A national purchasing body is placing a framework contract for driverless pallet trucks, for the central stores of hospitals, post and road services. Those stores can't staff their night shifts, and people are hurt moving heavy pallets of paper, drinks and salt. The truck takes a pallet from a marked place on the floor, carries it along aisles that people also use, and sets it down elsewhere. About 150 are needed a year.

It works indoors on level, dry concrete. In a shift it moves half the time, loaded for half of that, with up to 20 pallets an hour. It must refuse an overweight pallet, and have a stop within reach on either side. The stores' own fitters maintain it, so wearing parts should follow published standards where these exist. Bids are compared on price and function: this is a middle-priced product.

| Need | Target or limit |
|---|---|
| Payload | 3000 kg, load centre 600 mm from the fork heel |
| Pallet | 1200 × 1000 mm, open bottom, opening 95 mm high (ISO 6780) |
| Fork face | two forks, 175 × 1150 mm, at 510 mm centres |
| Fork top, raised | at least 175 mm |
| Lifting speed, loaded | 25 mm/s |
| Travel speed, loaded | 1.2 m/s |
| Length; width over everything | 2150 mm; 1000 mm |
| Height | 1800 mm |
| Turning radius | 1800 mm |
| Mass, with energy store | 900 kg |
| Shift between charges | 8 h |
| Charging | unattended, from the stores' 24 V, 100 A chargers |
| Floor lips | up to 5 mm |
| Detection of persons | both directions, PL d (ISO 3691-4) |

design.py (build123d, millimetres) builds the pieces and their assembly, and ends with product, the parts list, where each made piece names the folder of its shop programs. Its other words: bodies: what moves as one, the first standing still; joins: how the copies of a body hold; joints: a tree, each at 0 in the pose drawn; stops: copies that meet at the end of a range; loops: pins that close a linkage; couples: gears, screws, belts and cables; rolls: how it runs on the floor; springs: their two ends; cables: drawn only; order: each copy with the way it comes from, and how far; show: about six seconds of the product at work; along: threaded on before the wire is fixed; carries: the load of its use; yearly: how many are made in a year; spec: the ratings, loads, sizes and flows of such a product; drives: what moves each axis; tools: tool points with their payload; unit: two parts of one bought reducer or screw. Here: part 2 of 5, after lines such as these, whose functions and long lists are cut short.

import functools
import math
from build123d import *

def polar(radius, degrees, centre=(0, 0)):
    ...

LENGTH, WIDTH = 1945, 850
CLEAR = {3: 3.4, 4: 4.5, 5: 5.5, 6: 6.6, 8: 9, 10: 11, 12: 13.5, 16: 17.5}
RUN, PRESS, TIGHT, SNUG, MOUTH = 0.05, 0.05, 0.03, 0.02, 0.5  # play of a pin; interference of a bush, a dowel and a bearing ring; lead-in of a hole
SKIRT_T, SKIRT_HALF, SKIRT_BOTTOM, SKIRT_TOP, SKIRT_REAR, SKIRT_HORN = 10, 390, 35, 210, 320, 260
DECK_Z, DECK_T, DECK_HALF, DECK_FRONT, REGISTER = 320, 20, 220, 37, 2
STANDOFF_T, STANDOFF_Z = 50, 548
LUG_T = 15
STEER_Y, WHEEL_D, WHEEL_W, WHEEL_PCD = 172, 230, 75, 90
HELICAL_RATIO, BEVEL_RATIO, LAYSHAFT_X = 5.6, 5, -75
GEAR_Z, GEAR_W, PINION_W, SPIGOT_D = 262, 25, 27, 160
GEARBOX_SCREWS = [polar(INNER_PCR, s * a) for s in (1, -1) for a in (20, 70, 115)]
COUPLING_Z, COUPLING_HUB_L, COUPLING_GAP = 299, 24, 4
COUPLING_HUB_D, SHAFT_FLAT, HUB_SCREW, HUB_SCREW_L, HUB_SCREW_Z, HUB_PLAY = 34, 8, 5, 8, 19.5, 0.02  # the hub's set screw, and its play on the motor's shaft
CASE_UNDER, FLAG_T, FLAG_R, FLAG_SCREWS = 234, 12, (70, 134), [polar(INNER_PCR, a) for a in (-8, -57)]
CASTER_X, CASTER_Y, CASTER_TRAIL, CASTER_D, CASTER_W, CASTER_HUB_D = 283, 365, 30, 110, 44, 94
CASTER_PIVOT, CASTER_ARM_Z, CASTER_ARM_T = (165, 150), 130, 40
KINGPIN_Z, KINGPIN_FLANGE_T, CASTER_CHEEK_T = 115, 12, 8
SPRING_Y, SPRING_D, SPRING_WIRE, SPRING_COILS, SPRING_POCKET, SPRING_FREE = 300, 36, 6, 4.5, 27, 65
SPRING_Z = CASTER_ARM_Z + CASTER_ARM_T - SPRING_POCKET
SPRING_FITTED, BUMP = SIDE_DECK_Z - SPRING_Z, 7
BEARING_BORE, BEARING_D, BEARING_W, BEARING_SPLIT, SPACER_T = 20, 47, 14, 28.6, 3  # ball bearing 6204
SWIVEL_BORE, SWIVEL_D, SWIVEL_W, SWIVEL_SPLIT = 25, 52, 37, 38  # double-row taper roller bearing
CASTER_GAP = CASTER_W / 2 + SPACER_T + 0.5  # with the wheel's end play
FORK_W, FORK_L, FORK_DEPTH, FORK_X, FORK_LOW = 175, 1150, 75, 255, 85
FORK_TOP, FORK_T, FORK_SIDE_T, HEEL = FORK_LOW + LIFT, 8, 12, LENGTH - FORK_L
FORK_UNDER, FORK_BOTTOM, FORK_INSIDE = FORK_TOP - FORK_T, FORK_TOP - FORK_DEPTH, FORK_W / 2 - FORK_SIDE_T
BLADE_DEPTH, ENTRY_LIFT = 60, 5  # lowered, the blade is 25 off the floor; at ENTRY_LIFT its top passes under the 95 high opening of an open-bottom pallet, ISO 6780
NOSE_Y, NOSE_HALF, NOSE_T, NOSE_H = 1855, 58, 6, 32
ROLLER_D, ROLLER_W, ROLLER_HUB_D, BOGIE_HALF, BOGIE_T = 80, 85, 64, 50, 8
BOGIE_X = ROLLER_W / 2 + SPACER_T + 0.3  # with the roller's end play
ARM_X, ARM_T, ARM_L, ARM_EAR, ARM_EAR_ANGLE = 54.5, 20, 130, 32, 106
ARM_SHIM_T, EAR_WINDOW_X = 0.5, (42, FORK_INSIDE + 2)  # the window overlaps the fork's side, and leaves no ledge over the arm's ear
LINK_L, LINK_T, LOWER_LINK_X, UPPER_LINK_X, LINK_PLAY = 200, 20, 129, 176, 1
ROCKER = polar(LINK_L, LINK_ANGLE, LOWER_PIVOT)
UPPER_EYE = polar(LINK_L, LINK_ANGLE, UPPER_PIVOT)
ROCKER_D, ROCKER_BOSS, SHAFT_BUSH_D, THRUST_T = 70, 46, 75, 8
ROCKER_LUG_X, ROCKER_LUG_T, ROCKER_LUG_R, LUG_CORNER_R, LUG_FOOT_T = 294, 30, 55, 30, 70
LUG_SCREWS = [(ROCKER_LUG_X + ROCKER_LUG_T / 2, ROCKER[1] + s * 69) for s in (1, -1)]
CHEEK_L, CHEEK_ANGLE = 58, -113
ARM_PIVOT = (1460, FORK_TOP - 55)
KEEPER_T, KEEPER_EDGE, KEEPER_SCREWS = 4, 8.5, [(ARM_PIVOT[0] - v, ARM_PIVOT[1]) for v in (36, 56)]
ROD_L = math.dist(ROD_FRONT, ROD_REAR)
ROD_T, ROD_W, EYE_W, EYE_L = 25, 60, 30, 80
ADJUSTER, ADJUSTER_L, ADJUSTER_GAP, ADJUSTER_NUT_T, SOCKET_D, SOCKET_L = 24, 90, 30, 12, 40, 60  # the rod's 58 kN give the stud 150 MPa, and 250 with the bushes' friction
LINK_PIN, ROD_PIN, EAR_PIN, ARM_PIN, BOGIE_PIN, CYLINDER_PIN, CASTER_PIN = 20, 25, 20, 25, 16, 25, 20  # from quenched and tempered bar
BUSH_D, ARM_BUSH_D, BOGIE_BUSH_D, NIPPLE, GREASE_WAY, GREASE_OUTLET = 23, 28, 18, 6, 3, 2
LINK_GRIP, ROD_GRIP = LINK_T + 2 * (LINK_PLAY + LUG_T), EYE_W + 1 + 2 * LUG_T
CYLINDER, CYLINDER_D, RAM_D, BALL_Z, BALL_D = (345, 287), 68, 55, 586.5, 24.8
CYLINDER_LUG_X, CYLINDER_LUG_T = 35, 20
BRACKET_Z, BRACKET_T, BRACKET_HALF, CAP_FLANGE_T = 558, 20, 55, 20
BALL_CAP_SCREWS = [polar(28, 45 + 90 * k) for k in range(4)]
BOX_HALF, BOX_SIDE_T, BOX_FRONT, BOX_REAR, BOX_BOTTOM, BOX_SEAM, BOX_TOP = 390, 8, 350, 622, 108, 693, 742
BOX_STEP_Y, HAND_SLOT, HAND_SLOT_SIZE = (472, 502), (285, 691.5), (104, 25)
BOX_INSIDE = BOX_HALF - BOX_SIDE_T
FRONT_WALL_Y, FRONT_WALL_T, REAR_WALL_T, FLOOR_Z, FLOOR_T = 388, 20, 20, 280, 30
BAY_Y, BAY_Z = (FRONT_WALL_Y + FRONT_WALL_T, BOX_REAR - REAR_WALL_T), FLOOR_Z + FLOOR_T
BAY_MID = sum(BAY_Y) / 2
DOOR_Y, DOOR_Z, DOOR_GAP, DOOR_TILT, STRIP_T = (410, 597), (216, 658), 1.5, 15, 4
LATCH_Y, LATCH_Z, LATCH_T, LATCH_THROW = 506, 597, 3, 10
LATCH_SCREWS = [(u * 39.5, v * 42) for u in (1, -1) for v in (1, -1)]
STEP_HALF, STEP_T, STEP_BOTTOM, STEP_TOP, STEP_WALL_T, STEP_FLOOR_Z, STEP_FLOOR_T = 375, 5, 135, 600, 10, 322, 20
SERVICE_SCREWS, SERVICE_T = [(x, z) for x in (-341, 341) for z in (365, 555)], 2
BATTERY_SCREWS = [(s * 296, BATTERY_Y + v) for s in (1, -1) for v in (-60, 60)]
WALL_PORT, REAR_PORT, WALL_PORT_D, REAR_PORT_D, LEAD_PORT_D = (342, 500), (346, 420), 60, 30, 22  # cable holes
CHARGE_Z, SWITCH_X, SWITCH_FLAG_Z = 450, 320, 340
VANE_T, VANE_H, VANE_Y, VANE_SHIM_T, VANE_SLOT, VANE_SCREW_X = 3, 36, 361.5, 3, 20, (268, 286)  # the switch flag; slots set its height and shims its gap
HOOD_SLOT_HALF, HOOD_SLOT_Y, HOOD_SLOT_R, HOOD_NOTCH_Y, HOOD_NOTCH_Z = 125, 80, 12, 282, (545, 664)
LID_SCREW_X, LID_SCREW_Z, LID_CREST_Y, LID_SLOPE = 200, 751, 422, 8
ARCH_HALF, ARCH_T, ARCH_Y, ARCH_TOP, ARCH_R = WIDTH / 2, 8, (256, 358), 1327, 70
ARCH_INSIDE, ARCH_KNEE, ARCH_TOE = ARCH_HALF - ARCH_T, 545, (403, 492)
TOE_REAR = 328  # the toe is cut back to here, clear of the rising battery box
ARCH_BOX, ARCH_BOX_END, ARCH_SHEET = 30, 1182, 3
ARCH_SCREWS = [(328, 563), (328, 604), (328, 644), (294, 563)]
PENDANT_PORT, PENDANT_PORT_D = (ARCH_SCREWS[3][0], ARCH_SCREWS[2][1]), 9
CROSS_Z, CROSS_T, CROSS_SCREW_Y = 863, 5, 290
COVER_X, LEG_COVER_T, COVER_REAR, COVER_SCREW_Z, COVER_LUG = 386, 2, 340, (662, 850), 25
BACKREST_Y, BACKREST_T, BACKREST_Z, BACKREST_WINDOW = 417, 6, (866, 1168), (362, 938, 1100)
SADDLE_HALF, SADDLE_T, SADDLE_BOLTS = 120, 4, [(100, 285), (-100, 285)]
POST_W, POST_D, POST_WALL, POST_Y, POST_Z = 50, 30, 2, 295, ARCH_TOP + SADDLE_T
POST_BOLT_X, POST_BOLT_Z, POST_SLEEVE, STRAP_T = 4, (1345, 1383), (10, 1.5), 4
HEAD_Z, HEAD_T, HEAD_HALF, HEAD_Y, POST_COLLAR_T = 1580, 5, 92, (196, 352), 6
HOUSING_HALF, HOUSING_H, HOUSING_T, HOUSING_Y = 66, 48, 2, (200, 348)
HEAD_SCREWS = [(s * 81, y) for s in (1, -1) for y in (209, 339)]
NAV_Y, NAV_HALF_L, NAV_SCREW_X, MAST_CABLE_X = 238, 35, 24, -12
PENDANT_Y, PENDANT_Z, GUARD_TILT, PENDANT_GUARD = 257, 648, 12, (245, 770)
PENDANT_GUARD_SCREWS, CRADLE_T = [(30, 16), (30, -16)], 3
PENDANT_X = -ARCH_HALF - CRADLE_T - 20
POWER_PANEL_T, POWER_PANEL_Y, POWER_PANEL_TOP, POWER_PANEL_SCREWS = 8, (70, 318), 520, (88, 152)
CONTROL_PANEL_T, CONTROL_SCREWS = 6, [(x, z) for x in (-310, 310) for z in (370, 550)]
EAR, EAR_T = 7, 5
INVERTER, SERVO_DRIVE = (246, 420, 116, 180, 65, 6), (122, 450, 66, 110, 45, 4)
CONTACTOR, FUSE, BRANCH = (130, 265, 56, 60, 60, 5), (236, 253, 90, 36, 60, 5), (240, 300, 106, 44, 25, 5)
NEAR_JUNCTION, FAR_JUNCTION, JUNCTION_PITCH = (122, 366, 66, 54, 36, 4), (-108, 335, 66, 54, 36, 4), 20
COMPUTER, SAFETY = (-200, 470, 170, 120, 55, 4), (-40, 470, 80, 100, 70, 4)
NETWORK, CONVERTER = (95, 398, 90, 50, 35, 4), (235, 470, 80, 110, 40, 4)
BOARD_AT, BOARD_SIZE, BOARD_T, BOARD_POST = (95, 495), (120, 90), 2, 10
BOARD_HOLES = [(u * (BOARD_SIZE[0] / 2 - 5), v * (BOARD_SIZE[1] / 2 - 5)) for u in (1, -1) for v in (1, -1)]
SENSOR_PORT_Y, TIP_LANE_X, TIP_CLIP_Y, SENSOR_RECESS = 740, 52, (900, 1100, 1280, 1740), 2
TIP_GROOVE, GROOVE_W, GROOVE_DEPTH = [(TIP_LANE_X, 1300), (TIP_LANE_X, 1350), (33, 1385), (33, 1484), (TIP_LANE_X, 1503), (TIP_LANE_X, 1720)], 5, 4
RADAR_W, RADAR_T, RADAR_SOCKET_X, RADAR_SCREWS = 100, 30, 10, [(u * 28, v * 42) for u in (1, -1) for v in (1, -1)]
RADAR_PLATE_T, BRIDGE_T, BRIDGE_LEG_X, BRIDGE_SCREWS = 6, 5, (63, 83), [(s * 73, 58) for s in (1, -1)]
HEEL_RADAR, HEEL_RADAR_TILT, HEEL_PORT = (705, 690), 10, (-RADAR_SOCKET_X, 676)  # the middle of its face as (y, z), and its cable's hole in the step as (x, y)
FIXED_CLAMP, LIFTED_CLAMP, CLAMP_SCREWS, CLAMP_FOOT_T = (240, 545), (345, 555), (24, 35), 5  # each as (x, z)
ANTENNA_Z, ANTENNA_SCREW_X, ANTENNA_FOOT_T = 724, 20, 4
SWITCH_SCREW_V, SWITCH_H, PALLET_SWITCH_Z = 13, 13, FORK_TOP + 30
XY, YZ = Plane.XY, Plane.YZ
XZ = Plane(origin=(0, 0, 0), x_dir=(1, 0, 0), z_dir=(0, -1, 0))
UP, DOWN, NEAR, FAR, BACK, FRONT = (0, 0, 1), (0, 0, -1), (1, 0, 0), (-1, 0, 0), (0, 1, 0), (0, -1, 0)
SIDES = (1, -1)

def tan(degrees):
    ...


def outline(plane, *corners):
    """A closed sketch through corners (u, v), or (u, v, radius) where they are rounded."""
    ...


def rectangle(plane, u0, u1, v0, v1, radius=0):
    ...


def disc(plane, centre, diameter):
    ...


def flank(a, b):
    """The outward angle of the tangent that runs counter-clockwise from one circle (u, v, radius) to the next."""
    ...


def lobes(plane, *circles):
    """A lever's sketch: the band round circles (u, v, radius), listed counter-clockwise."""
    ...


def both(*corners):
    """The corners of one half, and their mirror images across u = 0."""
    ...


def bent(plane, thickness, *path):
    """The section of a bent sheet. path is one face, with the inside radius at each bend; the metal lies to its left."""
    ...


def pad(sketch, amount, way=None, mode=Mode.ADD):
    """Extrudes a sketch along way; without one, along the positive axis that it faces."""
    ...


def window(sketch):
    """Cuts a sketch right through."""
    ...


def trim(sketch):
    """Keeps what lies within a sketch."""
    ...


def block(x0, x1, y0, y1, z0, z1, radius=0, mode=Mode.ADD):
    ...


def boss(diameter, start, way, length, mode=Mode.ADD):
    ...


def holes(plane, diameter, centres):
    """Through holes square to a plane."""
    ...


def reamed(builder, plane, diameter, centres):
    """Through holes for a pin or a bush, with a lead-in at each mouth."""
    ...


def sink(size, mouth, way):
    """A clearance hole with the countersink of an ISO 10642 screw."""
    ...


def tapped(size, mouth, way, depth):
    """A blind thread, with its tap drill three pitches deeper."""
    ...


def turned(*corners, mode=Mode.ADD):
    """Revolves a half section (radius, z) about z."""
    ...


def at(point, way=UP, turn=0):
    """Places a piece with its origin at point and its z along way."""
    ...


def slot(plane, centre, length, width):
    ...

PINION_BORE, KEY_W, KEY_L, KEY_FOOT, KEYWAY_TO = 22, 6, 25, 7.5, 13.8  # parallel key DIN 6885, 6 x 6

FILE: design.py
def make_steering_flag():
    """A quadrant under the gearbox. One edge passes the homing switch when the wheel is straight; both edges meet stop pins beyond full lock."""
    inner, outer = FLAG_R
    with BuildPart() as flag:
        pad(disc(XY, (0, 0), 2 * outer), FLAG_T)
        trim(rectangle(XY, 0, 2 * outer, -2 * outer, 0))
        holes(XY, 2 * inner, [(0, 0)])
        holes(XY, CLEAR[8], FLAG_SCREWS)
    return flag.part


# ---------------------------------------------------------------- pins, bushes and wheels
HEAD_H, PIN_TAIL, LEAD_IN = 3, 3, 0.6
END_PLAY, SHIM_T = 1.5, 1.2  # room for the plates' tolerance, their coat and the pull of the welds; a shim, picked from 0.1 to 2, takes up what is left
DIN_471 = {20: (19, 1.3, 1.2, 2.3), 25: (23.9, 1.3, 1.2, 2.7)}  # groove's diameter and width, ring's thickness and mean depth
DIN_988 = {20: 28, 25: 35}  # shim's outside diameter


def headed_pin(diameter, grip):
    """A pin from under its head at z = 0, with a groove for a DIN 471 ring beyond the grip."""
    r, groove, (root, width, *_) = (diameter - RUN) / 2, grip + END_PLAY, DIN_471[diameter]
    end = groove + width + PIN_TAIL
    with BuildPart() as pin:
        turned((0, -HEAD_H), (diameter / 2 + 2.5, -HEAD_H), (diameter / 2 + 3, 0.5 - HEAD_H), (diameter / 2 + 3, 0), (r, 0), (r, groove), (root / 2, groove),
               (root / 2, groove + width), (r, groove + width), (r, end - LEAD_IN), (r - LEAD_IN, end), (0, end))
    return pin.part


def plain_pin(diameter, length):
    r = (diameter - RUN) / 2
    with BuildPart() as pin:
        turned((0, 0), (r - LEAD_IN, 0), (r, LEAD_IN), (r, length - LEAD_IN), (r - LEAD_IN, length), (0, length))
    return pin.part


def bush(bore, seat, length, greased=False):
    """A greased one has its hole on +x."""
    r, edge = (seat + PRESS) / 2, 0.4
    with BuildPart() as sleeve:
        turned((bore / 2 + edge, 0), (r - edge, 0), (r, edge), (r, length - edge), (r - edge, length), (bore / 2 + edge, length), (bore / 2, length - edge), (bore / 2, edge))
        if greased:
            boss(GREASE_WAY, (0, 0, length / 2), NEAR, seat, Mode.SUBTRACT)
    return sleeve.part


CASTER_GRIP, CYLINDER_GRIP = 2 * (CASTER_GAP + CASTER_CHEEK_T), 2 * (CYLINDER_LUG_X + CYLINDER_LUG_T)
ARM_PIN_L, CROSS_PIN_L, KEEPER_Z, KEEPER_SLOT = FORK_W + KEEPER_T + PIN_TAIL, 2 * (ARM_X + ARM_T), FORK_W - 0.1, KEEPER_T + 0.3


def make_link_pin():
    return headed_pin(LINK_PIN, LINK_GRIP)


def make_rod_pin():
    return headed_pin(ROD_PIN, ROD_GRIP)


def make_caster_pin():
    return headed_pin(CASTER_PIN, ROD_GRIP)


def make_cylinder_pin():
    return headed_pin(CYLINDER_PIN, CYLINDER_GRIP)


def make_caster_axle():
    return headed_pin(BEARING_BORE, CASTER_GRIP)


def make_arm_pin():
    """From the fork's outer face, with which it ends flush. It stands still in the fork's sides, with the keeper in its slot."""
    with BuildPart() as pin:
        add(plain_pin(ARM_PIN, ARM_PIN_L))
        block(-ARM_PIN, -KEEPER_EDGE, -ARM_PIN, ARM_PIN, KEEPER_Z, KEEPER_Z + KEEPER_SLOT, mode=Mode.SUBTRACT)
    return pin.part


def make_pin_keeper():
    y, z = ARM_PIVOT
    with BuildPart() as keeper:  # on the fork's inner side
        pad(rectangle(YZ, KEEPER_SCREWS[1][0] - 10, y - KEEPER_EDGE - 0.2, z - 13, z + 13, 2), KEEPER_T)
        holes(YZ, CLEAR[6], KEEPER_SCREWS)
    return keeper.part


BOGIE_BUSH_DEPTH = CROSS_PIN_L / 2 - BOGIE_X - BOGIE_T / 2


def make_cross_pin():
    """Each end's thread takes a nipple, or a puller. The grease leaves under the bogie's bush, on the pin's neutral plane."""
    with BuildPart() as pin:
        add(plain_pin(BOGIE_PIN, CROSS_PIN_L))
        for z, way in ((0, 1), (CROSS_PIN_L, -1)):
            tapped(NIPPLE, (0, 0, z), (0, 0, way), 10)
            boss(GREASE_WAY, (0, 0, z), (0, 0, way), BOGIE_BUSH_DEPTH + 2, Mode.SUBTRACT)
            boss(GREASE_OUTLET, (0, 0, z + way * BOGIE_BUSH_DEPTH), NEAR, BOGIE_PIN, Mode.SUBTRACT)
    return pin.part


def make_ear_pin():
    return plain_pin(EAR_PIN, CROSS_PIN_L)


def make_link_bush():
    return bush(LINK_PIN, BUSH_D, LINK_T)


def make_caster_bush():
    return bush(CASTER_PIN, BUSH_D, EYE_W)


def make_rod_bush():
    return bush(ROD_PIN, ARM_BUSH_D, EYE_W, greased=True)


def make_ear_bush():
    return bush(EAR_PIN, BUSH_D, ARM_T, greased=True)


def make_arm_bush():
    return bush(ARM_PIN, ARM_BUSH_D, ARM_T, greased=True)


def make_bogie_bush():
    return bush(BOGIE_PIN, BOGIE_BUSH_D, BOGIE_T)


def make_shaft_bush():
    return bush(ROCKER_D, SHAFT_BUSH_D, ROCKER_LUG_T)


def make_thrust_ring():
    """Between rod cheek and rocker lug; its cone clears the cheek's weld."""
    r = ROCKER_D / 2 + 0.2
    with BuildPart() as washer:
        turned((r + 5, 0), (43, 0), (43, THRUST_T), (r, THRUST_T), (r, 5))
    return washer.part


def make_bearing_spacer():
    with BuildPart() as spacer:
        turned((10.1, 0), (13.5, 0), (13.5, SPACER_T), (10.1, SPACER_T))
    return spacer.part


def tread_key(diameter):
    """One of the two grooves that key a tread to its hub, from the outer flank inward."""
    r = diameter / 2
    return [(r, 12), (r - 1.5, 12), (r - 1.5, 7), (r, 7)]


def wheel_hub(diameter, width):
    """A hub about z = 0 with a 6204 seat in each face."""
    seat, w, shoulder = (BEARING_D - SNUG) / 2, width / 2, width / 2 - BEARING_W
    half = [(21, shoulder), (seat, shoulder), (seat, w - 0.5), (seat + 0.5, w), (diameter / 2, w), *tread_key(diameter)]
    with BuildPart() as hub:
        turned(*half, *((r, -z) for r, z in reversed(half)))
    return hub.part


def wheel_tread(hub, diameter, width):
    w = width / 2
    half = [(diameter / 2 - 0.6, w, 4), (hub / 2, w), *tread_key(hub)]
    with BuildPart() as tread:
        turned((diameter / 2, 0), *half, *((r, -z, *radius) for r, z, *radius in reversed(half)))
    return tread.part


def make_roller_hub():
    return wheel_hub(ROLLER_HUB_D, ROLLER_W)


def make_roller_tread():
    return wheel_tread(ROLLER_HUB_D, ROLLER_D, ROLLER_W)


def make_caster_hub():
    return wheel_hub(CASTER_HUB_D, CASTER_W)


def make_caster_tread():
    return wheel_tread(CASTER_HUB_D, CASTER_D, CASTER_W)


AXLE_END = 16


def make_roller_axle():
    r, end, tip = BEARING_BORE / 2, (AXLE_END + PRESS) / 2, BOGIE_X + BOGIE_T
    half = [(r, BOGIE_X - 0.5), (r - 0.5, BOGIE_X), (end, BOGIE_X), (end, tip - LEAD_IN), (end - LEAD_IN, tip), (0, tip)]
    with BuildPart() as axle:
        turned(*half, *((r, -z) for r, z in reversed(half)))
    return axle.part


# ---------------------------------------------------------------- casters
SWIVEL_CLEAR, SPRING_SEAT = 45, SPRING_D + 2
CASTER_NOSE_Y = (CASTER_PIVOT[0] - 20, 215)


def make_caster_arm():
    """Drawn on its centre line x = 0; the pivot runs across its nose, which is milled to fit between the lugs."""
    (front, root), w = CASTER_NOSE_Y, EYE_W / 2
    with BuildPart() as arm:
        pad(outline(XY.offset(CASTER_ARM_Z), *both((w, front, 3), (w, root, 10), (36, 270), (36, CASTER_Y + 36, 33))), CASTER_ARM_T)
        reamed(arm, YZ, BUSH_D, [CASTER_PIVOT])
        boss(SWIVEL_D - SNUG, (0, CASTER_Y, CASTER_ARM_Z), UP, SWIVEL_W, Mode.SUBTRACT)
        chamfer(arm.edges(Select.LAST).filter_by(GeomType.CIRCLE).sort_by(Axis.Z)[0], MOUTH)
        holes(XY, SWIVEL_CLEAR, [(0, CASTER_Y)])
        boss(SPRING_SEAT, (0, SPRING_Y, SPRING_Z), UP, SPRING_POCKET, Mode.SUBTRACT)
        holes(XY, 12, [(0, SPRING_Y)])
    return arm.part


KINGPIN_STEM = CASTER_ARM_Z - KINGPIN_Z
KINGPIN_TOP = KINGPIN_STEM + SWIVEL_W - 0.3


def make_kingpin():
    r = SWIVEL_BORE / 2
    with BuildPart() as kingpin:
        turned((0, 0), (42, 0), (42, KINGPIN_FLANGE_T - 1), (41, KINGPIN_FLANGE_T), (17, KINGPIN_FLANGE_T), (17, KINGPIN_STEM), (r, KINGPIN_STEM), (r, KINGPIN_TOP - LEAD_IN),
               (r - LEAD_IN, KINGPIN_TOP), (0, KINGPIN_TOP))
        tapped(8, (0, 0, KINGPIN_TOP), DOWN, 16)
    return kingpin.part


def make_caster_cheek():
    axle = CASTER_D / 2
    with BuildPart() as cheek:
        pad(outline(YZ, (-22, KINGPIN_Z), (-22, 95), (CASTER_TRAIL - 10, axle - 24, 22), (CASTER_TRAIL + 24, axle - 24, 22), (CASTER_TRAIL + 24, 80), (22, KINGPIN_Z)), CASTER_CHEEK_T)
        reamed(cheek, YZ, BEARING_BORE, [(CASTER_TRAIL, axle)])
    return cheek.part


def make_caster_spring():
    with BuildPart() as spring:
        turned((SPRING_D / 2 - SPRING_WIRE, 0), (SPRING_D / 2, 0), (SPRING_D / 2, SPRING_FITTED), (SPRING_D / 2 - SPRING_WIRE, SPRING_FITTED))
    return spring.part


SLEEVE_D, SLEEVE_WALL = 20, 3.5


def make_bump_sleeve():
    with BuildPart() as sleeve:
        pad(disc(XY, (0, 0), SLEEVE_D), SPRING_FITTED - BUMP)
        holes(XY, SLEEVE_D - 2 * SLEEVE_WALL, [(0, 0)])
    return sleeve.part


# ---------------------------------------------------------------- lift linkage; ahead of the roller arms
SHAFT_HALF, SHAFT_R, SHAFT_LEAD_IN, BOSS_BORE = ROCKER_LUG_X + ROCKER_LUG_T, ROCKER_D / 2 - RUN, 0.4, ROCKER_D + 0.1


def make_rocker_shaft():
    """Links and cheeks are welded to it in a jig; the welds' toes are ground, and the shaft is straightened."""
    with BuildPart() as shaft:
        boss(2 * SHAFT_R, (-SHAFT_HALF, 0, 0), NEAR, 2 * SHAFT_HALF)
        chamfer(shaft.edges().filter_by(GeomType.CIRCLE), SHAFT_LEAD_IN)
    return shaft.part


def make_lower_link():
    """From the rocker's axis forward."""
    with BuildPart() as link:
        pad(lobes(YZ, (-LINK_L, 0, 24), (0, 0, ROCKER_BOSS)), LINK_T)
        holes(YZ, BOSS_BORE, [(0, 0)])
        reamed(link, YZ, BUSH_D, [(-LINK_L, 0)])
    return link.part


def make_rod_cheek():
    with BuildPart() as cheek:
        pad(lobes(YZ, (CHEEK_L, 0, 23), (0, 0, ROCKER_BOSS)), LUG_T)
        holes(YZ, BOSS_BORE, [(0, 0)])
        reamed(cheek, YZ, ROD_PIN, [(CHEEK_L, 0)])
    return cheek.part


def make_upper_link():
    with BuildPart() as link:
        pad(lobes(YZ, (0, 0, 21), (LINK_L, 0, 21)), LINK_T)
        reamed(link, YZ, BUSH_D, [(0, 0), (LINK_L, 0)])
    return link.part


EYE_R, EYE_NOSE, EYE_NECK, ROD_NOSE, ADJUSTER_DEPTH = 20, 22, 8.5, 15, 36


def make_rod_eye():
    """The rod's front end, from its pin rearward. With the pin drawn, each half turn on the stud sets the fork's tip by 4 mm."""
    with BuildPart() as eye:
        half = [(EYE_L, ROD_T / 2), (57, ROD_T / 2, 10), (48, EYE_NECK, 10), (24, EYE_NECK, 15), (7, EYE_R, 18), (-EYE_NOSE, EYE_R, 15)]  # the neck is milled, and passes under the rocker shaft
        pad(outline(YZ.offset(-EYE_W / 2), *half, *((y, -z, *radius) for y, z, *radius in reversed(half))), EYE_W)
        reamed(eye, YZ, ARM_BUSH_D, [(0, 0)])
        boss(NIPPLE, (0, 0, 0), FRONT, EYE_NOSE, Mode.SUBTRACT)
    return eye.part


def make_rod_socket():
    """Welded to the eye and to the rod in a jig, and then tapped in line. A lock nut seats on its turned face at z = 0."""
    with BuildPart() as socket:
        add(socket_blank())
        tapped(ADJUSTER, (0, 0, 0), UP, ADJUSTER_DEPTH)
    return socket.part


def socket_blank():
    r = SOCKET_D / 2
    with BuildPart() as blank:
        turned((0, 0), (r - 1, 0), (r, 1), (r, SOCKET_L), (0, SOCKET_L))
    return blank.part


ROD_HEAD, ROD_SHOULDER, EAR_SCREW_X = ARM_X - 0.5, 40, 45
ADJUSTER_Y = EYE_L + SOCKET_L + ADJUSTER_GAP / 2


def make_push_rod():
    """In the same frame as its eye: the wide head is milled to fit between the roller arm's plates, and two set screws hold its pin."""
    start, shoulder = 2 * ADJUSTER_Y - EYE_L, ROD_L - ROD_SHOULDER
    with BuildPart() as rod:
        pad(outline(XY.offset(-ROD_T / 2), *both((SOCKET_D / 2 - 5, start), (ROD_W / 2, start + 40, 40), (ROD_W / 2, shoulder, 10), (ROD_HEAD, shoulder), (ROD_HEAD, ROD_L + ROD_NOSE))), ROD_T)
        reamed(rod, YZ, EAR_PIN, [(ROD_L, 0)])
        for s in SIDES:
            boss(8, (s * EAR_SCREW_X, shoulder, 0), BACK, ROD_SHOULDER, Mode.SUBTRACT)
    return rod.part

ARM_HUB_R, ARM_TIP_R, ARM_EAR_R, ARM_EAR_AT = 22, 23, 18, polar(ARM_EAR, ARM_EAR_ANGLE)
ARM_CROWN = 6  # more wall in front of the pivot, where the rod's thrust bears and the nipple sits
ARM_HUB, ARM_TIP, ARM_CREST = (-ARM_CROWN, 0, ARM_HUB_R), (ARM_L, 0, ARM_TIP_R), (*ARM_EAR_AT, ARM_EAR_R)
ARM_BACK, ARM_FRONT = flank(ARM_TIP, ARM_CREST), flank(ARM_CREST, ARM_HUB)  # the ways that those two edges face
EAR_NIPPLE_OFFSET = 5  # toward the hub, out of the ear's wall that carries the rod's thrust at full lift
EAR_NIPPLE = (*polar(EAR_NIPPLE_OFFSET, ARM_FRONT + 90, ARM_EAR_AT), ARM_EAR_R)
EAR_BUSH_TURN = ARM_FRONT + math.degrees(math.asin(2 * EAR_NIPPLE_OFFSET / BUSH_D))


def on_arm(lobe, angle):
    """A place in the middle of the arm's edge, square to it."""
    return at((ARM_T / 2, *polar(lobe[2], angle, lobe)), (0, *polar(1, angle)))


def make_roller_arm():
    """A bell crank from its pivot toward the bogie, whose pin a set screw holds; hub and ear each carry a bush and its nipple."""
    with BuildPart() as arm:
        pad(lobes(YZ, ARM_HUB, ARM_TIP, ARM_CREST), ARM_T)
        reamed(arm, YZ, ARM_BUSH_D, [(0, 0)])
        reamed(arm, YZ, BOGIE_PIN, [(ARM_L, 0)])
        reamed(arm, YZ, BUSH_D, [ARM_EAR_AT])
        for lobe, angle in ((ARM_TIP, ARM_BACK), (EAR_NIPPLE, ARM_FRONT), (ARM_HUB, ARM_FRONT)):
            boss(6, (ARM_T / 2, *lobe[:2]), (0, *polar(1, angle)), lobe[2] + 1, Mode.SUBTRACT)
    return arm.part


def make_bogie_plate():
    """It rocks on its bush, so that both rollers find the floor."""
    with BuildPart() as plate:
        pad(lobes(YZ, (-BOGIE_HALF, 0, 17), (0, 0, 20), (BOGIE_HALF, 0, 17), (0, 0, 20)), BOGIE_T)
        reamed(plate, YZ, BOGIE_BUSH_D, [(0, 0)])
        reamed(plate, YZ, AXLE_END, [(s * BOGIE_HALF, 0) for s in SIDES])
    return plate.part


BALL_SEAT_D = 25
BALL_SEAT_TIP = BALL_Z - BRACKET_Z - BRACKET_T + BALL_D / 2 / math.sin(math.radians(59))


def make_ball_cap():
    """The cone seat in which the ram's ball bears."""
    with BuildPart() as cap:
        turned((BALL_SEAT_D / 2, 0), (38, 0), (38, CAP_FLANGE_T), (19, CAP_FLANGE_T), (19, 35), (17, 37), (0, 37), (0, BALL_SEAT_TIP), (BALL_SEAT_D / 2, BALL_SEAT_TIP - BALL_SEAT_D / 2 / tan(59)))
        holes(XY, CLEAR[10], BALL_CAP_SCREWS)
    return cap.part


# ---------------------------------------------------------------- load frame
def box_side():
    return outline(YZ, (BOX_FRONT, BOX_BOTTOM, 12), (BOX_STEP_Y[0], BOX_BOTTOM, 10), (BOX_STEP_Y[1], FORK_BOTTOM, 10), (BOX_REAR, FORK_BOTTOM, 3), (BOX_REAR, BOX_SEAM), (BOX_FRONT + 16, BOX_SEAM),
                   (BOX_FRONT + 16, 500, 15), (BOX_FRONT, 484, 15))


def make_near_side():
    with BuildPart() as side:
        pad(box_side(), BOX_SIDE_T)
        window(rectangle(YZ, DOOR_Y[0] - DOOR_GAP, DOOR_Y[1] + DOOR_GAP, DOOR_Z[0], DOOR_Z[1] + DOOR_GAP, 10))
    return side.part


def make_far_side():
    with BuildPart() as side:  # with the charging contacts
        pad(box_side(), BOX_SIDE_T)
        window(rectangle(YZ, BAY_MID - 45, BAY_MID + 45, CHARGE_Z - 25, CHARGE_Z + 25, 6))
        holes(YZ, 6, [(BAY_MID + s * 62, CHARGE_Z) for s in SIDES])
    return side.part


def make_top_rail():
    with BuildPart() as rail:
        pad(outline(YZ, (BOX_FRONT + 16, BOX_SEAM), (BAY_Y[1], BOX_SEAM), (BAY_Y[1], 744, 14), (490, 760, 600), (395, 758, 25), (BOX_FRONT + 16, 748, 6)), STRIP_T)
    return rail.part


def make_front_wall():
    with BuildPart() as wall:
        pad(rectangle(XZ, -BOX_INSIDE, BOX_INSIDE, FLOOR_Z, BOX_TOP), FRONT_WALL_T)
        for s in SIDES:
            window(slot(XZ, (s * HAND_SLOT[0], HAND_SLOT[1]), *HAND_SLOT_SIZE))
            tapped(4, (s * ANTENNA_SCREW_X, FRONT_WALL_T, ANTENNA_Z), FRONT, 9)
            for u in CLAMP_SCREWS:
                tapped(5, (s * (LIFTED_CLAMP[0] - u), 0, LIFTED_CLAMP[1]), BACK, 10)
        holes(XZ, WALL_PORT_D, [(s * WALL_PORT[0], WALL_PORT[1]) for s in SIDES])
        holes(XZ, 6, [(x, SWITCH_FLAG_Z) for x in VANE_SCREW_X])
    return wall.part


def make_rear_wall():
    inner, outer, leg = FORK_X - 25, FORK_X + 25, FORK_X - FORK_W / 2 - 10
    bottom = [(leg - 20, BOX_BOTTOM), (leg, FORK_BOTTOM), (inner, FORK_BOTTOM), (inner, FORK_UNDER, 10), (outer, FORK_UNDER, 10), (outer, FORK_BOTTOM), (BOX_INSIDE, FORK_BOTTOM)]  # each rod passes a notch
    with BuildPart() as wall:
        pad(outline(XZ, *both(*bottom, (BOX_INSIDE, BOX_SEAM), (BOX_HALF, BOX_SEAM),
                              (BOX_HALF, 729, 4), (LID_SCREW_X + 15, 729), (LID_SCREW_X + 15, 761, 8), (LID_SCREW_X - 15, 761, 8), (LID_SCREW_X - 15, 739))), REAR_WALL_T)
        holes(XZ, REAR_PORT_D, [(s * REAR_PORT[0], REAR_PORT[1]) for s in SIDES])
        holes(XZ, 16, [(s * x, z) for s in SIDES for x, z in LUG_SCREWS])
        holes(XZ, 6, CONTROL_SCREWS + [(s * LID_SCREW_X, LID_SCREW_Z) for s in SIDES])
    return wall.part


def make_floor():
    with BuildPart() as floor:
        pad(rectangle(XY, -BOX_INSIDE, BOX_INSIDE, *BAY_Y), FLOOR_T)
        holes(XY, 10, BATTERY_SCREWS)
    return floor.part


def make_rocker_lug():
    """A pillow block. It is slid onto the shaft and then bolted to the rear wall, so that the two line up; its top bears under the bay's floor, and the screws' heads on milled ledges.
    The ledges lie ahead of the shaft's axis, so that the rod's thrust doesn't pull their corners open."""
    (y, z), r, foot = ROCKER, ROCKER_LUG_R, BAY_Y[1] - LUG_FOOT_T
    with BuildPart() as lug:
        pad(outline(YZ, (BAY_Y[1], FORK_BOTTOM), (BAY_Y[1], FLOOR_Z), (foot, FLOOR_Z), (foot, z + r, 2), (y - r, z + r, LUG_CORNER_R), (y - r, z - r, LUG_CORNER_R), (foot, z - r, 2), (foot, FORK_BOTTOM)), ROCKER_LUG_T)
        reamed(lug, YZ, SHAFT_BUSH_D, [ROCKER])
        holes(XZ, CLEAR[16], [(x - ROCKER_LUG_X, level) for x, level in LUG_SCREWS])
    return lug.part


def make_link_ear():
    """Each pair is reamed on the front wall, before that is welded between the sides."""
    y, z = UPPER_EYE
    with BuildPart() as ear:
        pad(outline(YZ, (FRONT_WALL_Y, z - 34), (FRONT_WALL_Y, z + 34), (y - 22, z + 18, 16), (y - 22, z - 18, 16)), LUG_T)
        reamed(ear, YZ, LINK_PIN, [UPPER_EYE])
    return ear.part


BRACKET_FRONT = CYLINDER[0] - 34


def make_bracket_plate():
    """The ram's neck lies in the slot, and its ball above it."""
    with BuildPart() as plate:
        pad(outline(XY, *both((9.5, CYLINDER[0] + 9.5, 9), (9.5, BRACKET_FRONT), (BRACKET_HALF, BRACKET_FRONT, 8), (BRACKET_HALF, FRONT_WALL_Y))), BRACKET_T)
        holes(XY, 10, [(x, CYLINDER[0] + y) for x, y in BALL_CAP_SCREWS])
    return plate.part


def make_bracket_gusset():
    with BuildPart() as gusset:
        pad(outline(YZ, (FRONT_WALL_Y, 428), (FRONT_WALL_Y, BRACKET_Z), (BRACKET_FRONT + 10, BRACKET_Z), (BRACKET_FRONT + 10, BRACKET_Z - 25), (FRONT_WALL_Y - 15, 428)), LUG_T)
    return gusset.part


VANE_FOOT = (VANE_SCREW_X[0] - 10, VANE_SCREW_X[1] + 10)


def make_switch_flag():
    """A Z whose face stands 2.5 from a lift switch at each end of the stroke, and under 4 at ENTRY_LIFT. It is set once the frames are joined, by 6 up or down and 3 in or out."""
    foot, web = FRONT_WALL_Y - VANE_SHIM_T - VANE_T, SWITCH_X - 14
    with BuildPart() as flag:
        pad(bent(XY.offset(-VANE_H / 2), VANE_T, (VANE_FOOT[0], foot), (web, foot, VANE_T), (web, VANE_Y, VANE_T), (SWITCH_X + 16, VANE_Y)), VANE_H)
        for x in VANE_SCREW_X:
            window(slot(XZ, (x, 0), CLEAR[6], VANE_SLOT))
    return flag.part


def make_flag_shim():
    """Picked from sheet of 1 to 6 mm."""
    with BuildPart() as plate:
        pad(rectangle(XZ, *VANE_FOOT, -VANE_H / 2, VANE_H / 2, 2), VANE_SHIM_T)
        holes(XZ, CLEAR[6], [(x, 0) for x in VANE_SCREW_X])
    return plate.part


def make_door():
    with BuildPart() as door:
        pad(rectangle(YZ, *DOOR_Y, *DOOR_Z, 10), BOX_SIDE_T)
        window(rectangle(YZ, LATCH_Y - 33, LATCH_Y + 33, LATCH_Z - 53, LATCH_Z + 42, 3))
        holes(YZ, 4, [(LATCH_Y + u, LATCH_Z + v) for u, v in LATCH_SCREWS])
    return door.part


def make_door_strip():
    with BuildPart() as strip:  # one hooks the door's foot, one takes the latch
        pad(rectangle(YZ, BAY_MID - 55, BAY_MID + 55, 0, 30, 3), STRIP_T)
    return strip.part


def make_step_shell():
    with BuildPart() as shell:
        pad(bent(XZ.offset(-BOX_REAR), STEP_T, (STEP_HALF, STEP_BOTTOM), (STEP_HALF, STEP_TOP, 5), (-STEP_HALF, STEP_TOP, 5), (-STEP_HALF, STEP_BOTTOM)), HEEL - BOX_REAR)
        holes(XY, LEAD_PORT_D, [HEEL_PORT])
    return shell.part


STEP_INSIDE, GUSSET_END = STEP_HALF - STEP_T, HEEL - STEP_WALL_T


def make_step_wall():
    inner, outer = FORK_X - FORK_W / 2 - 0.5, FORK_X + FORK_W / 2 + 0.5
    with BuildPart() as wall:
        pad(outline(XZ, *both((inner, STEP_BOTTOM), (inner, FORK_TOP), (outer, FORK_TOP), (outer, STEP_BOTTOM), (STEP_INSIDE, STEP_BOTTOM), (STEP_INSIDE, STEP_TOP - STEP_T, 8))), STEP_WALL_T)
        window(rectangle(XZ, -328, 328, 350, 570, 6))  # service opening
        holes(XZ, 5, SERVICE_SCREWS)
        holes(XZ, 12, [(0, PALLET_SWITCH_Z)])
    return wall.part


def make_step_floor():
    with BuildPart() as floor:
        pad(rectangle(XY, 0.5 - STEP_INSIDE, STEP_INSIDE - 0.5, BOX_REAR, GUSSET_END), STEP_FLOOR_T)
        holes(XY, LEAD_PORT_D, [(x, SENSOR_PORT_Y) for x in (-FORK_X, 0, FORK_X)])
    return floor.part


def make_heel_bracket():
    """Stands on the step and leans over it, so that its radar looks down past the fork tips."""
    back = polar(-RADAR_T, -HEEL_RADAR_TILT, HEEL_RADAR)
    face = lambda z: (back[0] + (z - back[1]) * tan(HEEL_RADAR_TILT), z)
    with BuildPart() as bracket:
        pad(bent(YZ.offset(-36), BRIDGE_T, (BOX_REAR + 2, STEP_TOP), (*face(STEP_TOP), BRIDGE_T), face(HEEL_RADAR[1] + 55)), 72)
        holes(Plane(origin=(0, *HEEL_RADAR), x_dir=NEAR, z_dir=(0, *polar(1, -HEEL_RADAR_TILT))), 4, RADAR_SCREWS)
    return bracket.part


def make_service_cover():
    with BuildPart() as cover:
        pad(rectangle(XZ, -352, 352, 336, 584, 10), SERVICE_T)
        holes(XZ, CLEAR[5], SERVICE_SCREWS)
    return cover.part


def make_fork_side():
    y = ARM_PIVOT[0]
    with BuildPart() as side:
        pad(outline(YZ, (BOX_REAR, FORK_BOTTOM), (670, FORK_BOTTOM, 200), (GUSSET_END - 10, FORK_TOP - BLADE_DEPTH, 200), (y - 170, FORK_TOP - BLADE_DEPTH, 200), (y - 50, FORK_BOTTOM, 200), (y + 55, FORK_BOTTOM, 100),
                    (y + 140, FORK_TOP - 55, 200), (NOSE_Y, FORK_TOP - 43), (NOSE_Y, FORK_UNDER), (GUSSET_END, FORK_UNDER), (GUSSET_END, 230), (720, STEP_FLOOR_Z), (BOX_REAR, STEP_FLOOR_Z)), FORK_SIDE_T)
        reamed(side, YZ, ARM_PIN, [ARM_PIVOT])
    return side.part


def make_inner_fork_side():
    with BuildPart() as side:
        add(make_fork_side())
        holes(YZ, 6, KEEPER_SCREWS)
    return side.part


def make_fork_top():
    y = ARM_PIVOT[0]
    with BuildPart() as top:
        pad(outline(XY, *both((FORK_INSIDE, BOX_REAR), (FORK_INSIDE, GUSSET_END), (FORK_W / 2, GUSSET_END), (FORK_W / 2, NOSE_Y + 2), (NOSE_HALF, LENGTH, 14))), FORK_T)
        window(rectangle(XY, -46, 46, y + 45, y + 213, 4))  # takes the rollers when the fork is down
        for s in SIDES:
            window(rectangle(XY, *sorted(s * x for x in EAR_WINDOW_X), y - 50, y + 26, 2))  # takes the roller arm's ear, and gives onto its nipples
        window(slot(XY, (0, SENSOR_PORT_Y), 20, 70))  # for the tip sensor's cable
        groove = Face(Wire.make_polygon(TIP_GROOVE, close=False).offset_2d(GROOVE_W / 2))
        pad(groove, GROOVE_DEPTH, UP, Mode.SUBTRACT)  # that cable is potted here, clear of the rod's head and the windows
    return top.part


NOSE_Z = FORK_UNDER - NOSE_H


def make_fork_nose():
    """Its legs are butt welded to the fork's sides, in the V that their slant leaves, and dressed flush."""
    with BuildPart() as nose:
        pad(bent(XY.offset(NOSE_Z), NOSE_T, (FORK_W / 2, NOSE_Y + 2), (NOSE_HALF, LENGTH, 8), (-NOSE_HALF, LENGTH, 8), (-FORK_W / 2, NOSE_Y + 2)), NOSE_H)
        boss(12, (0, LENGTH, NOSE_Z + NOSE_H / 2), FRONT, 10, Mode.SUBTRACT)  # M12 x 1 for the tip sensor
    return nose.part


# ---------------------------------------------------------------- arch, backrest and mast
ARCH_DEPTH = ARCH_Y[1] - ARCH_Y[0]
LINER_X, LINER_Z, LINER_R = ARCH_HALF - ARCH_BOX, ARCH_TOP - ARCH_BOX, ARCH_R + ARCH_T - ARCH_BOX
SADDLE_HOLES = [(x, ARCH_TOP - 19) for x in (-38, 0, 38)]


def toe_corner(side):
    """What is cut from the rear of a toe, square to its face."""
    up = Vector(side * (ARCH_HALF - ARCH_TOE[0]), 0, ARCH_KNEE - ARCH_TOE[1])
    face = Plane(origin=(side * ARCH_TOE[0], 0, ARCH_TOE[1]), x_dir=BACK, z_dir=Vector(BACK).cross(up))
    corner = outline(face, (TOE_REAR, 0), (TOE_REAR, -1), (ARCH_Y[1] + 1, -1), (ARCH_Y[1] + 1, up.length - 8), (ARCH_Y[1], up.length - 8))
    return Solid.extrude(Pos(-face.z_dir * 2 * ARCH_T) * corner, face.z_dir * 4 * ARCH_T)


def make_arch():
    half = [ARCH_TOE, (ARCH_HALF, ARCH_KNEE, 10), (ARCH_HALF, ARCH_TOP, ARCH_R)]
    with BuildPart() as arch:
        pad(bent(XZ.offset(-ARCH_Y[0]), ARCH_T, *both(*half)), ARCH_DEPTH)
        for s in SIDES:
            add(toe_corner(s), mode=Mode.SUBTRACT)
        for s in SIDES:
            for y, z in ARCH_SCREWS:
                sink(8, (s * ARCH_HALF, y, z), (-s, 0, 0))
        holes(YZ, PENDANT_PORT_D, [PENDANT_PORT])
        holes(XY, CLEAR[8], SADDLE_BOLTS)
        window(slot(XY, (MAST_CABLE_X + 10, POST_Y), 40, 18))
        for u, v in PENDANT_GUARD_SCREWS:
            boss(5, (PENDANT_GUARD_PLACE * Pos(0, u, v)).position, NEAR, 12, Mode.SUBTRACT)
    return arch.part


def make_arch_liner():
    with BuildPart() as liner:
        path = both((LINER_X, ARCH_BOX_END), (LINER_X, LINER_Z, LINER_R))
        pad(bent(XZ.offset(-ARCH_Y[0] - ARCH_SHEET), ARCH_SHEET, *reversed(path)), ARCH_DEPTH - 2 * ARCH_SHEET)
        holes(XY, CLEAR[8], SADDLE_BOLTS)
        for s in SIDES:
            window(slot(XY, (s * 295, sum(ARCH_Y) / 2 - 12), 56, 24))
        holes(XY, 10, [(x, 310) for x in (-60, -20, 20, 60)])
    return liner.part


def make_arch_cheek():
    edge = ARCH_INSIDE - 0.2
    with BuildPart() as cheek:
        pad(outline(XZ, *both((LINER_X, LINER_Z, LINER_R), (LINER_X, ARCH_BOX_END), (edge, ARCH_BOX_END), (edge, ARCH_TOP - ARCH_T - 0.2, ARCH_R))), ARCH_SHEET)
        holes(XZ, 11, SADDLE_HOLES)
    return cheek.part


SPACER_TUBE = (14, 2.5, ARCH_BOX - ARCH_T - ARCH_SHEET)


def make_saddle_spacer():
    diameter, wall, length = SPACER_TUBE
    with BuildPart() as spacer:  # keeps the saddle's bolts from crushing the arch
        pad(disc(XY, (0, 0), diameter), length)
        holes(XY, diameter - 2 * wall, [(0, 0)])
    return spacer.part


def make_leg_rib():
    with BuildPart() as rib:
        pad(rectangle(XZ, -9, 9, CROSS_Z + CROSS_T + 1, BACKREST_Z[1], 2), 6)
    return rib.part


def make_foot_cheek():
    with BuildPart() as cheek:
        pad(outline(XZ, (COVER_X - 2, ARCH_TOE[1]), ARCH_TOE, (ARCH_HALF, ARCH_KNEE + 1), (COVER_X - 2, ARCH_KNEE + 1)), 6)
    return cheek.part


COVER_LUG_X, COVER_LUG_L, STRIP_LUG_L = ARCH_INSIDE - COVER_LUG / 2, 15, 45


def make_cover_lug():
    with BuildPart() as lug:
        block(-COVER_LUG / 2, COVER_LUG / 2, 0, COVER_LUG_L, -COVER_LUG / 2, COVER_LUG / 2)
        holes(XZ, 6, [(0, 0)])
    return lug.part


def make_strip_lug():
    with BuildPart() as lug:
        block(-COVER_LUG / 2, COVER_LUG / 2, 0, STRIP_LUG_L, -COVER_LUG / 2, COVER_LUG / 2)
        tapped(6, (0, 0, 0), BACK, 14)
        holes(XY, 6, [(0, CROSS_SCREW_Y - ARCH_Y[0] - LEG_COVER_T)])
    return lug.part


def make_near_leg_cover():
    with BuildPart() as cover:
        pad(bent(XY.offset(STANDOFF_Z), LEG_COVER_T, (COVER_X, COVER_REAR), (COVER_X, ARCH_Y[0], 2), (ARCH_INSIDE - 1, ARCH_Y[0])), CROSS_Z - 1 - STANDOFF_Z)
        window(rectangle(YZ, HOOD_NOTCH_Y, 400, 500, HOOD_NOTCH_Z[1]))
        holes(XZ, CLEAR[6], [(COVER_LUG_X, z) for z in COVER_SCREW_Z])
    return cover.part


def make_far_leg_cover():
    with BuildPart() as cover:
        add(mirror(make_near_leg_cover(), YZ, mode=Mode.PRIVATE))
    return cover.part


def make_cross_strip():
    end = ARCH_INSIDE - 1
    with BuildPart() as strip:
        pad(outline(XY, *both((end, ARCH_Y[0] + 1), (end, 308), (392, 308, 4), (392, COVER_REAR), (330, COVER_REAR, 10), (310, 300, 10))), CROSS_T)
        holes(XY, CLEAR[6], [(s * COVER_LUG_X, CROSS_SCREW_Y) for s in SIDES])
    return strip.part


BACKREST_MID, BACKREST_BRACKET_H = 1010, 168


def make_backrest_bracket():
    with BuildPart() as bracket:
        path = [(ARCH_INSIDE, ARCH_Y[1] - 15), (ARCH_INSIDE, BACKREST_Y, 8), (BACKREST_WINDOW[0], BACKREST_Y)]
        pad(bent(XY.offset(-BACKREST_BRACKET_H / 2), 6, *path), BACKREST_BRACKET_H)
        for s in SIDES:
            window(slot(XZ, (380, s * 45), 9, 62))
    return bracket.part


def make_backrest():
    half, low, high = BACKREST_WINDOW
    with BuildPart() as backrest:
        pad(rectangle(XZ, -ARCH_INSIDE, ARCH_INSIDE, *BACKREST_Z, 16), BACKREST_T)
        window(rectangle(XZ, -half, half, low, high, 3))
        for s in SIDES:
            for z in (892, 1139):
                window(slot(XZ, (s * half, z), 10, 26))
    return backrest.part


def make_saddle():
    with BuildPart() as saddle:
        path = [(ARCH_Y[1], POST_Z), (ARCH_Y[0] - 2 * SADDLE_T, POST_Z, SADDLE_T), (ARCH_Y[0] - 2 * SADDLE_T, LINER_Z)]
        pad(bent(YZ.offset(-SADDLE_HALF), SADDLE_T, *path), 2 * SADDLE_HALF)
        holes(XZ, 11, SADDLE_HOLES)
        holes(XY, CLEAR[8], SADDLE_BOLTS)
        window(slot(XY, (MAST_CABLE_X + 10, POST_Y), 40, 18))
    return saddle.part


def make_post_strap():
    with BuildPart() as strap:
        pad(outline(XZ, (-12, POST_Z), (12, POST_Z), (12, 1398, 6), (-12, 1398, 6)), STRAP_T)
        window(slot(XZ, (0, POST_BOLT_Z[1] - 8), CLEAR[6], 24))
        holes(XZ, CLEAR[6], [(0, POST_BOLT_Z[0])])
    return strap.part


def make_post_gusset():
    """Its upright edge lies on y = 0 and its foot on z = 0."""
    with BuildPart() as gusset:
        pad(outline(YZ, (0, 0), (0, 64), (-5, 64), (-27, 5), (-27, 0)), STRAP_T)
    return gusset.part


def make_head_gusset():
    """Hangs from z = 0, with its upright edge on y = 0."""
    with BuildPart() as gusset:
        pad(outline(YZ, (0, 0), (-27, 0), (-27, -5), (-5, -32), (0, -32)), STRAP_T)
    return gusset.part


def make_post_collar():
    half_w, half_d = POST_W / 2 + 0.2, POST_D / 2 + 0.2
    with BuildPart() as flange:
        pad(rectangle(XY, -half_w - 6, half_w + 6, -half_d - 29, half_d + 6, 3), POST_COLLAR_T)
        window(rectangle(XY, -half_w, half_w, -half_d, half_d, 2 * POST_WALL))
    return flange.part


def make_post():
    with BuildPart() as post:
        block(-POST_W / 2, POST_W / 2, -POST_D / 2, POST_D / 2, POST_Z, HEAD_Z, 2 * POST_WALL)
        window(rectangle(XY, POST_WALL - POST_W / 2, POST_W / 2 - POST_WALL, POST_WALL - POST_D / 2, POST_D / 2 - POST_WALL, POST_WALL))
        holes(XZ, POST_SLEEVE[0] + 0.2, [(POST_BOLT_X, z) for z in POST_BOLT_Z])
    return post.part


def make_post_sleeve():
    diameter, wall = POST_SLEEVE
    with BuildPart() as sleeve:  # welded in and dressed flush, it keeps the bolt from crushing the post
        pad(disc(XY, (0, 0), diameter), POST_D)
        holes(XY, diameter - 2 * wall, [(0, 0)])
    return sleeve.part


def make_head_plate():
    with BuildPart() as plate:
        pad(rectangle(XY, -HEAD_HALF, HEAD_HALF, *HEAD_Y, 6), HEAD_T)
        holes(XY, CLEAR[6], HEAD_SCREWS)
        holes(XY, CLEAR[4], [(s * NAV_SCREW_X, NAV_Y) for s in SIDES])
        holes(XY, 9, [(s * 48, y) for s in SIDES for y in (222, 262, 326)])
        holes(XY, 18, [(MAST_CABLE_X, POST_Y)])
    return plate.part


def make_head_housing():
    half = [(HEAD_HALF, HOUSING_T), (HOUSING_HALF, HOUSING_T, 2), (HOUSING_HALF, HOUSING_H, 2)]
    with BuildPart() as housing:
        pad(bent(XZ.offset(-HOUSING_Y[0]), HOUSING_T, *both(*half)), HOUSING_Y[1] - HOUSING_Y[0])
        holes(XY, CLEAR[6], HEAD_SCREWS)
    return housing.part


def make_head_end():
    with BuildPart() as end:
        pad(outline(XZ, *both((HOUSING_HALF, 0), (HOUSING_HALF, HOUSING_H, 4))), HOUSING_T)
        window(slot(XZ, (0, 27), 86, 24))
    return end.part


PENDANT_GUARD_PLACE = Pos(-ARCH_HALF, *PENDANT_GUARD) * Rot(GUARD_TILT, 0, 0)


def make_pendant_guard():
    """Shields the pendant's stop button from knocks."""
    with BuildPart() as guard:
        pad(bent(XY.offset(-36), 2, (-44, -48), (0, -48, 2), (0, 48, 2), (-44, 48)), 72)
        holes(YZ, CLEAR[5], PENDANT_GUARD_SCREWS)
    return guard.part


def make_pendant_cradle():
    """The pendant stands on its forked ledge, which takes the push on the stop button; the magnet only keeps it there."""
    back = -ARCH_HALF - CRADLE_T
    with BuildPart() as cradle:  # behind and under the pendant
        pad(bent(XZ.offset(22), CRADLE_T, (back, 66), (back, 0, CRADLE_T), (back - 38, 0)), 44)
        window(slot(XY, (PENDANT_X - 19, 0), 60, 22))
    return cradle.part


# ---------------------------------------------------------------- panels and board
POWER_MODULES, CONTROL_MODULES = (INVERTER, SERVO_DRIVE, CONTACTOR, FUSE, BRANCH, NEAR_JUNCTION), (COMPUTER, SAFETY, NETWORK, CONVERTER)


def ears(module):
    """Where a module's two screws lie on its panel."""
    return [(module[0] + s * (module[2] / 2 + EAR), module[1]) for s in SIDES]


def make_power_panel():
    with BuildPart() as panel:
        pad(rectangle(YZ, *POWER_PANEL_Y, SKIRT_TOP, POWER_PANEL_TOP, 8), POWER_PANEL_T)
        holes(YZ, CLEAR[8], [(y, DECK_Z + DECK_T / 2) for y in POWER_PANEL_SCREWS])
        for module in POWER_MODULES:
            holes(YZ, module[5], ears(module))
    return panel.part


BOARD_SCREWS = [(BOARD_AT[0] + u, BOARD_AT[1] + v) for u, v in BOARD_HOLES]


def make_control_panel():
    with BuildPart() as panel:
        pad(rectangle(XZ, -322, 322, 357, 563, 8), CONTROL_PANEL_T)
        holes(XZ, CLEAR[6], CONTROL_SCREWS)
        holes(XZ, 3, BOARD_SCREWS)
        for module in CONTROL_MODULES:
            holes(XZ, module[5], ears(module))
    return panel.part


def make_io_board():
    with BuildPart() as board:
        block(-BOARD_SIZE[0] / 2, BOARD_SIZE[0] / 2, -BOARD_SIZE[1] / 2, BOARD_SIZE[1] / 2, 0, BOARD_T)
        holes(XY, 3.2, BOARD_HOLES)
    return board.part


# ---------------------------------------------------------------- standard parts
def hexagon(across_flats, z):
    return outline(XY.offset(z), *(polar(across_flats / math.sqrt(3), 60 * k) for k in range(6)))


@functools.cache
def cap_screw(size, length):
    head, key = {3: (5.5, 2.5), 4: (7, 3), 5: (8.5, 4), 6: (10, 5), 8: (13, 6), 10: (16, 8), 12: (18, 10), 16: (24, 14)}[size]
    with BuildPart() as screw:
        turned((0, -length), (size / 2, -length), (size / 2, 0), (head / 2, 0), (head / 2, size), (0, size))
        pad(hexagon(key, 0.45 * size), size, mode=Mode.SUBTRACT)
    return screw.part


@functools.cache
def button_screw(size, length):
    head, key, high = {4: (7.6, 2.5), 5: (9.5, 3), 6: (10.5, 4), 8: (14, 5)}[size] + (0.55 * size,)
    with BuildPart() as screw:
        turned((0, -length), (size / 2, -length), (size / 2, 0), (head / 2, 0), (head / 2, 0.15 * high), (0.42 * head, 0.55 * high), (0.22 * head, high), (0, high))
        pad(hexagon(key, 0.35 * high), size, mode=Mode.SUBTRACT)
    return screw.part


@functools.cache
def flange_bolt(length):
    with BuildPart() as bolt:  # M6
        turned((0, -length), (3, -length), (3, 0), (7.1, 0), (7.1, 1.1), (5, 2), (0, 2))
        pad(hexagon(10, 1), 5.6)
    return bolt.part


@functools.cache
def sunk_screw(size, length):
    with BuildPart() as screw:
        turned((0, -length), (size / 2, -length), (size / 2, -0.62 * size), (1.12 * size, 0), (0, 0))
        pad(hexagon({8: 5, 10: 6}[size], -0.44 * size), size, mode=Mode.SUBTRACT)
    return screw.part


@functools.cache
def set_screw(size, length):
    with BuildPart() as screw:
        boss(size, (0, 0, 0), DOWN, length)
        pad(hexagon(size / 2, -size / 2), size, mode=Mode.SUBTRACT)
    return screw.part


@functools.cache
def nut(size, across_flats, height):
    with BuildPart() as part:
        pad(hexagon(across_flats, 0), height)
        holes(XY, size, [(0, 0)])
    return part.part


@functools.cache
def ring(bore, outside, width):
    with BuildPart() as part:
        turned((bore / 2, 0), (outside / 2, 0), (outside / 2, width), (bore / 2, width))
    return part.part


@functools.cache
def rod(diameter, length, way):
    with BuildPart() as part:
        boss(diameter, (0, 0, 0), way, length)
    return part.part

@functools.cache
def retaining_ring(shaft):
    root, _, thickness, depth = DIN_471[shaft]
    with BuildPart() as clip:
        turned((root / 2, 0), (root / 2 + depth, 0), (root / 2 + depth, thickness), (root / 2, thickness))
        window(rectangle(XY, 0, shaft, -1.5, 1.5))
    return clip.part


def shim(shaft):
    return ring(shaft + 0.1, DIN_988[shaft], SHIM_T)


NIPPLE_THREAD = 5


def make_grease_nipple():
    with BuildPart() as nipple:
        pad(hexagon(7, 0), 3)
        turned((1, -NIPPLE_THREAD), (NIPPLE / 2, -NIPPLE_THREAD), (NIPPLE / 2, 3), (2.3, 4.5), (2.3, 6), (3.25, 7.5), (2, 10), (1, 10))
    return nipple.part


def make_flush_nipple():
    with BuildPart() as nipple:
        turned((1, -NIPPLE_THREAD - 2), (NIPPLE / 2, -NIPPLE_THREAD - 2), (NIPPLE / 2, 0), (2.4, 0), (1, -1.4))
    return nipple.part


def make_key():
    with BuildPart() as key:
        pad(slot(YZ.offset(KEY_FOOT), (0, 0), KEY_W, KEY_L), KEY_W)
    return key.part


# ---------------------------------------------------------------- bought drives
AXLE_Z, HUB_X = WHEEL_D / 2, -20
WHEEL_SCREWS = [polar(WHEEL_PCD / 2, 90 + 72 * k, (0, AXLE_Z)) for k in range(5)]


def make_gearbox_case():
    """An iron oil case about the steering axis: a helical stage on top, a spiral bevel stage beside the wheel and within its sweep."""
    with BuildPart() as case:
        boss(216, (0, 0, CASE_UNDER), UP, GEAR_Z - CASE_UNDER)
        boss(140, (LAYSHAFT_X, 0, CASE_UNDER), UP, GEAR_Z - CASE_UNDER - 1)
        boss(SPIGOT_D - 0.1, (0, 0, GEAR_Z), UP, 34)
        block(-110, -47, -45, 45, AXLE_Z, CASE_UNDER, 18)
        revolve(outline(XY.offset(AXLE_Z), (-41, 0), (-41, 78), (-74, 78, 6), (-112, 36, 6), (-112, 0)), Axis((0, 0, AXLE_Z), NEAR))
        boss(130, (LAYSHAFT_X, 0, 238), UP, 19, Mode.SUBTRACT)
        boss(26.2, (0, 0, 238), UP, 60, Mode.SUBTRACT)
        boss(48.2, (0, 0, 258.9), UP, 10.2, Mode.SUBTRACT)  # the input's bearing
        boss(64, (0, 0, 272), UP, 30, Mode.SUBTRACT)  # the coupling's well
        boss(30.2, (LAYSHAFT_X, 0, 150), UP, 90, Mode.SUBTRACT)
        boss(140, (-48, 0, AXLE_Z), FAR, 19, Mode.SUBTRACT)
        boss(50.2, (-40, 0, AXLE_Z), FAR, 65.2, Mode.SUBTRACT)
        for x, y in GEARBOX_SCREWS:
            boss(10, (x, y, GEAR_Z), DOWN, 20, Mode.SUBTRACT)
        for x, y in FLAG_SCREWS:
            boss(8, (x, y, CASE_UNDER), UP, 16, Mode.SUBTRACT)
    return case.part


HUB_ENDS = [COUPLING_Z + s * COUPLING_GAP / 2 for s in (-1, 1)]


def motor_flat(z0, z1, over=0):
    """A 20 mm shaft end, with its driving flat; over is what the fit adds to its diameter."""
    return Solid.make_cylinder(10 + over / 2, z1 - z0, Plane(origin=(0, 0, z0))) & Solid.make_box(30, 30, z1 - z0, Plane(origin=(SHAFT_FLAT - 30, -15, z0)))


def coupling_teeth(z, play):
    """Twenty teeth; play widens them to the sleeve's gaps."""
    flanks = ((18 + play, 5.5), (21.5 + 2 * play, 2.5))
    return outline(XY.offset(z), *(polar(r, 18 * k + s * (half + math.degrees(play / r))) for k in range(20) for s in (-1, 1) for r, half in flanks[::-s]))
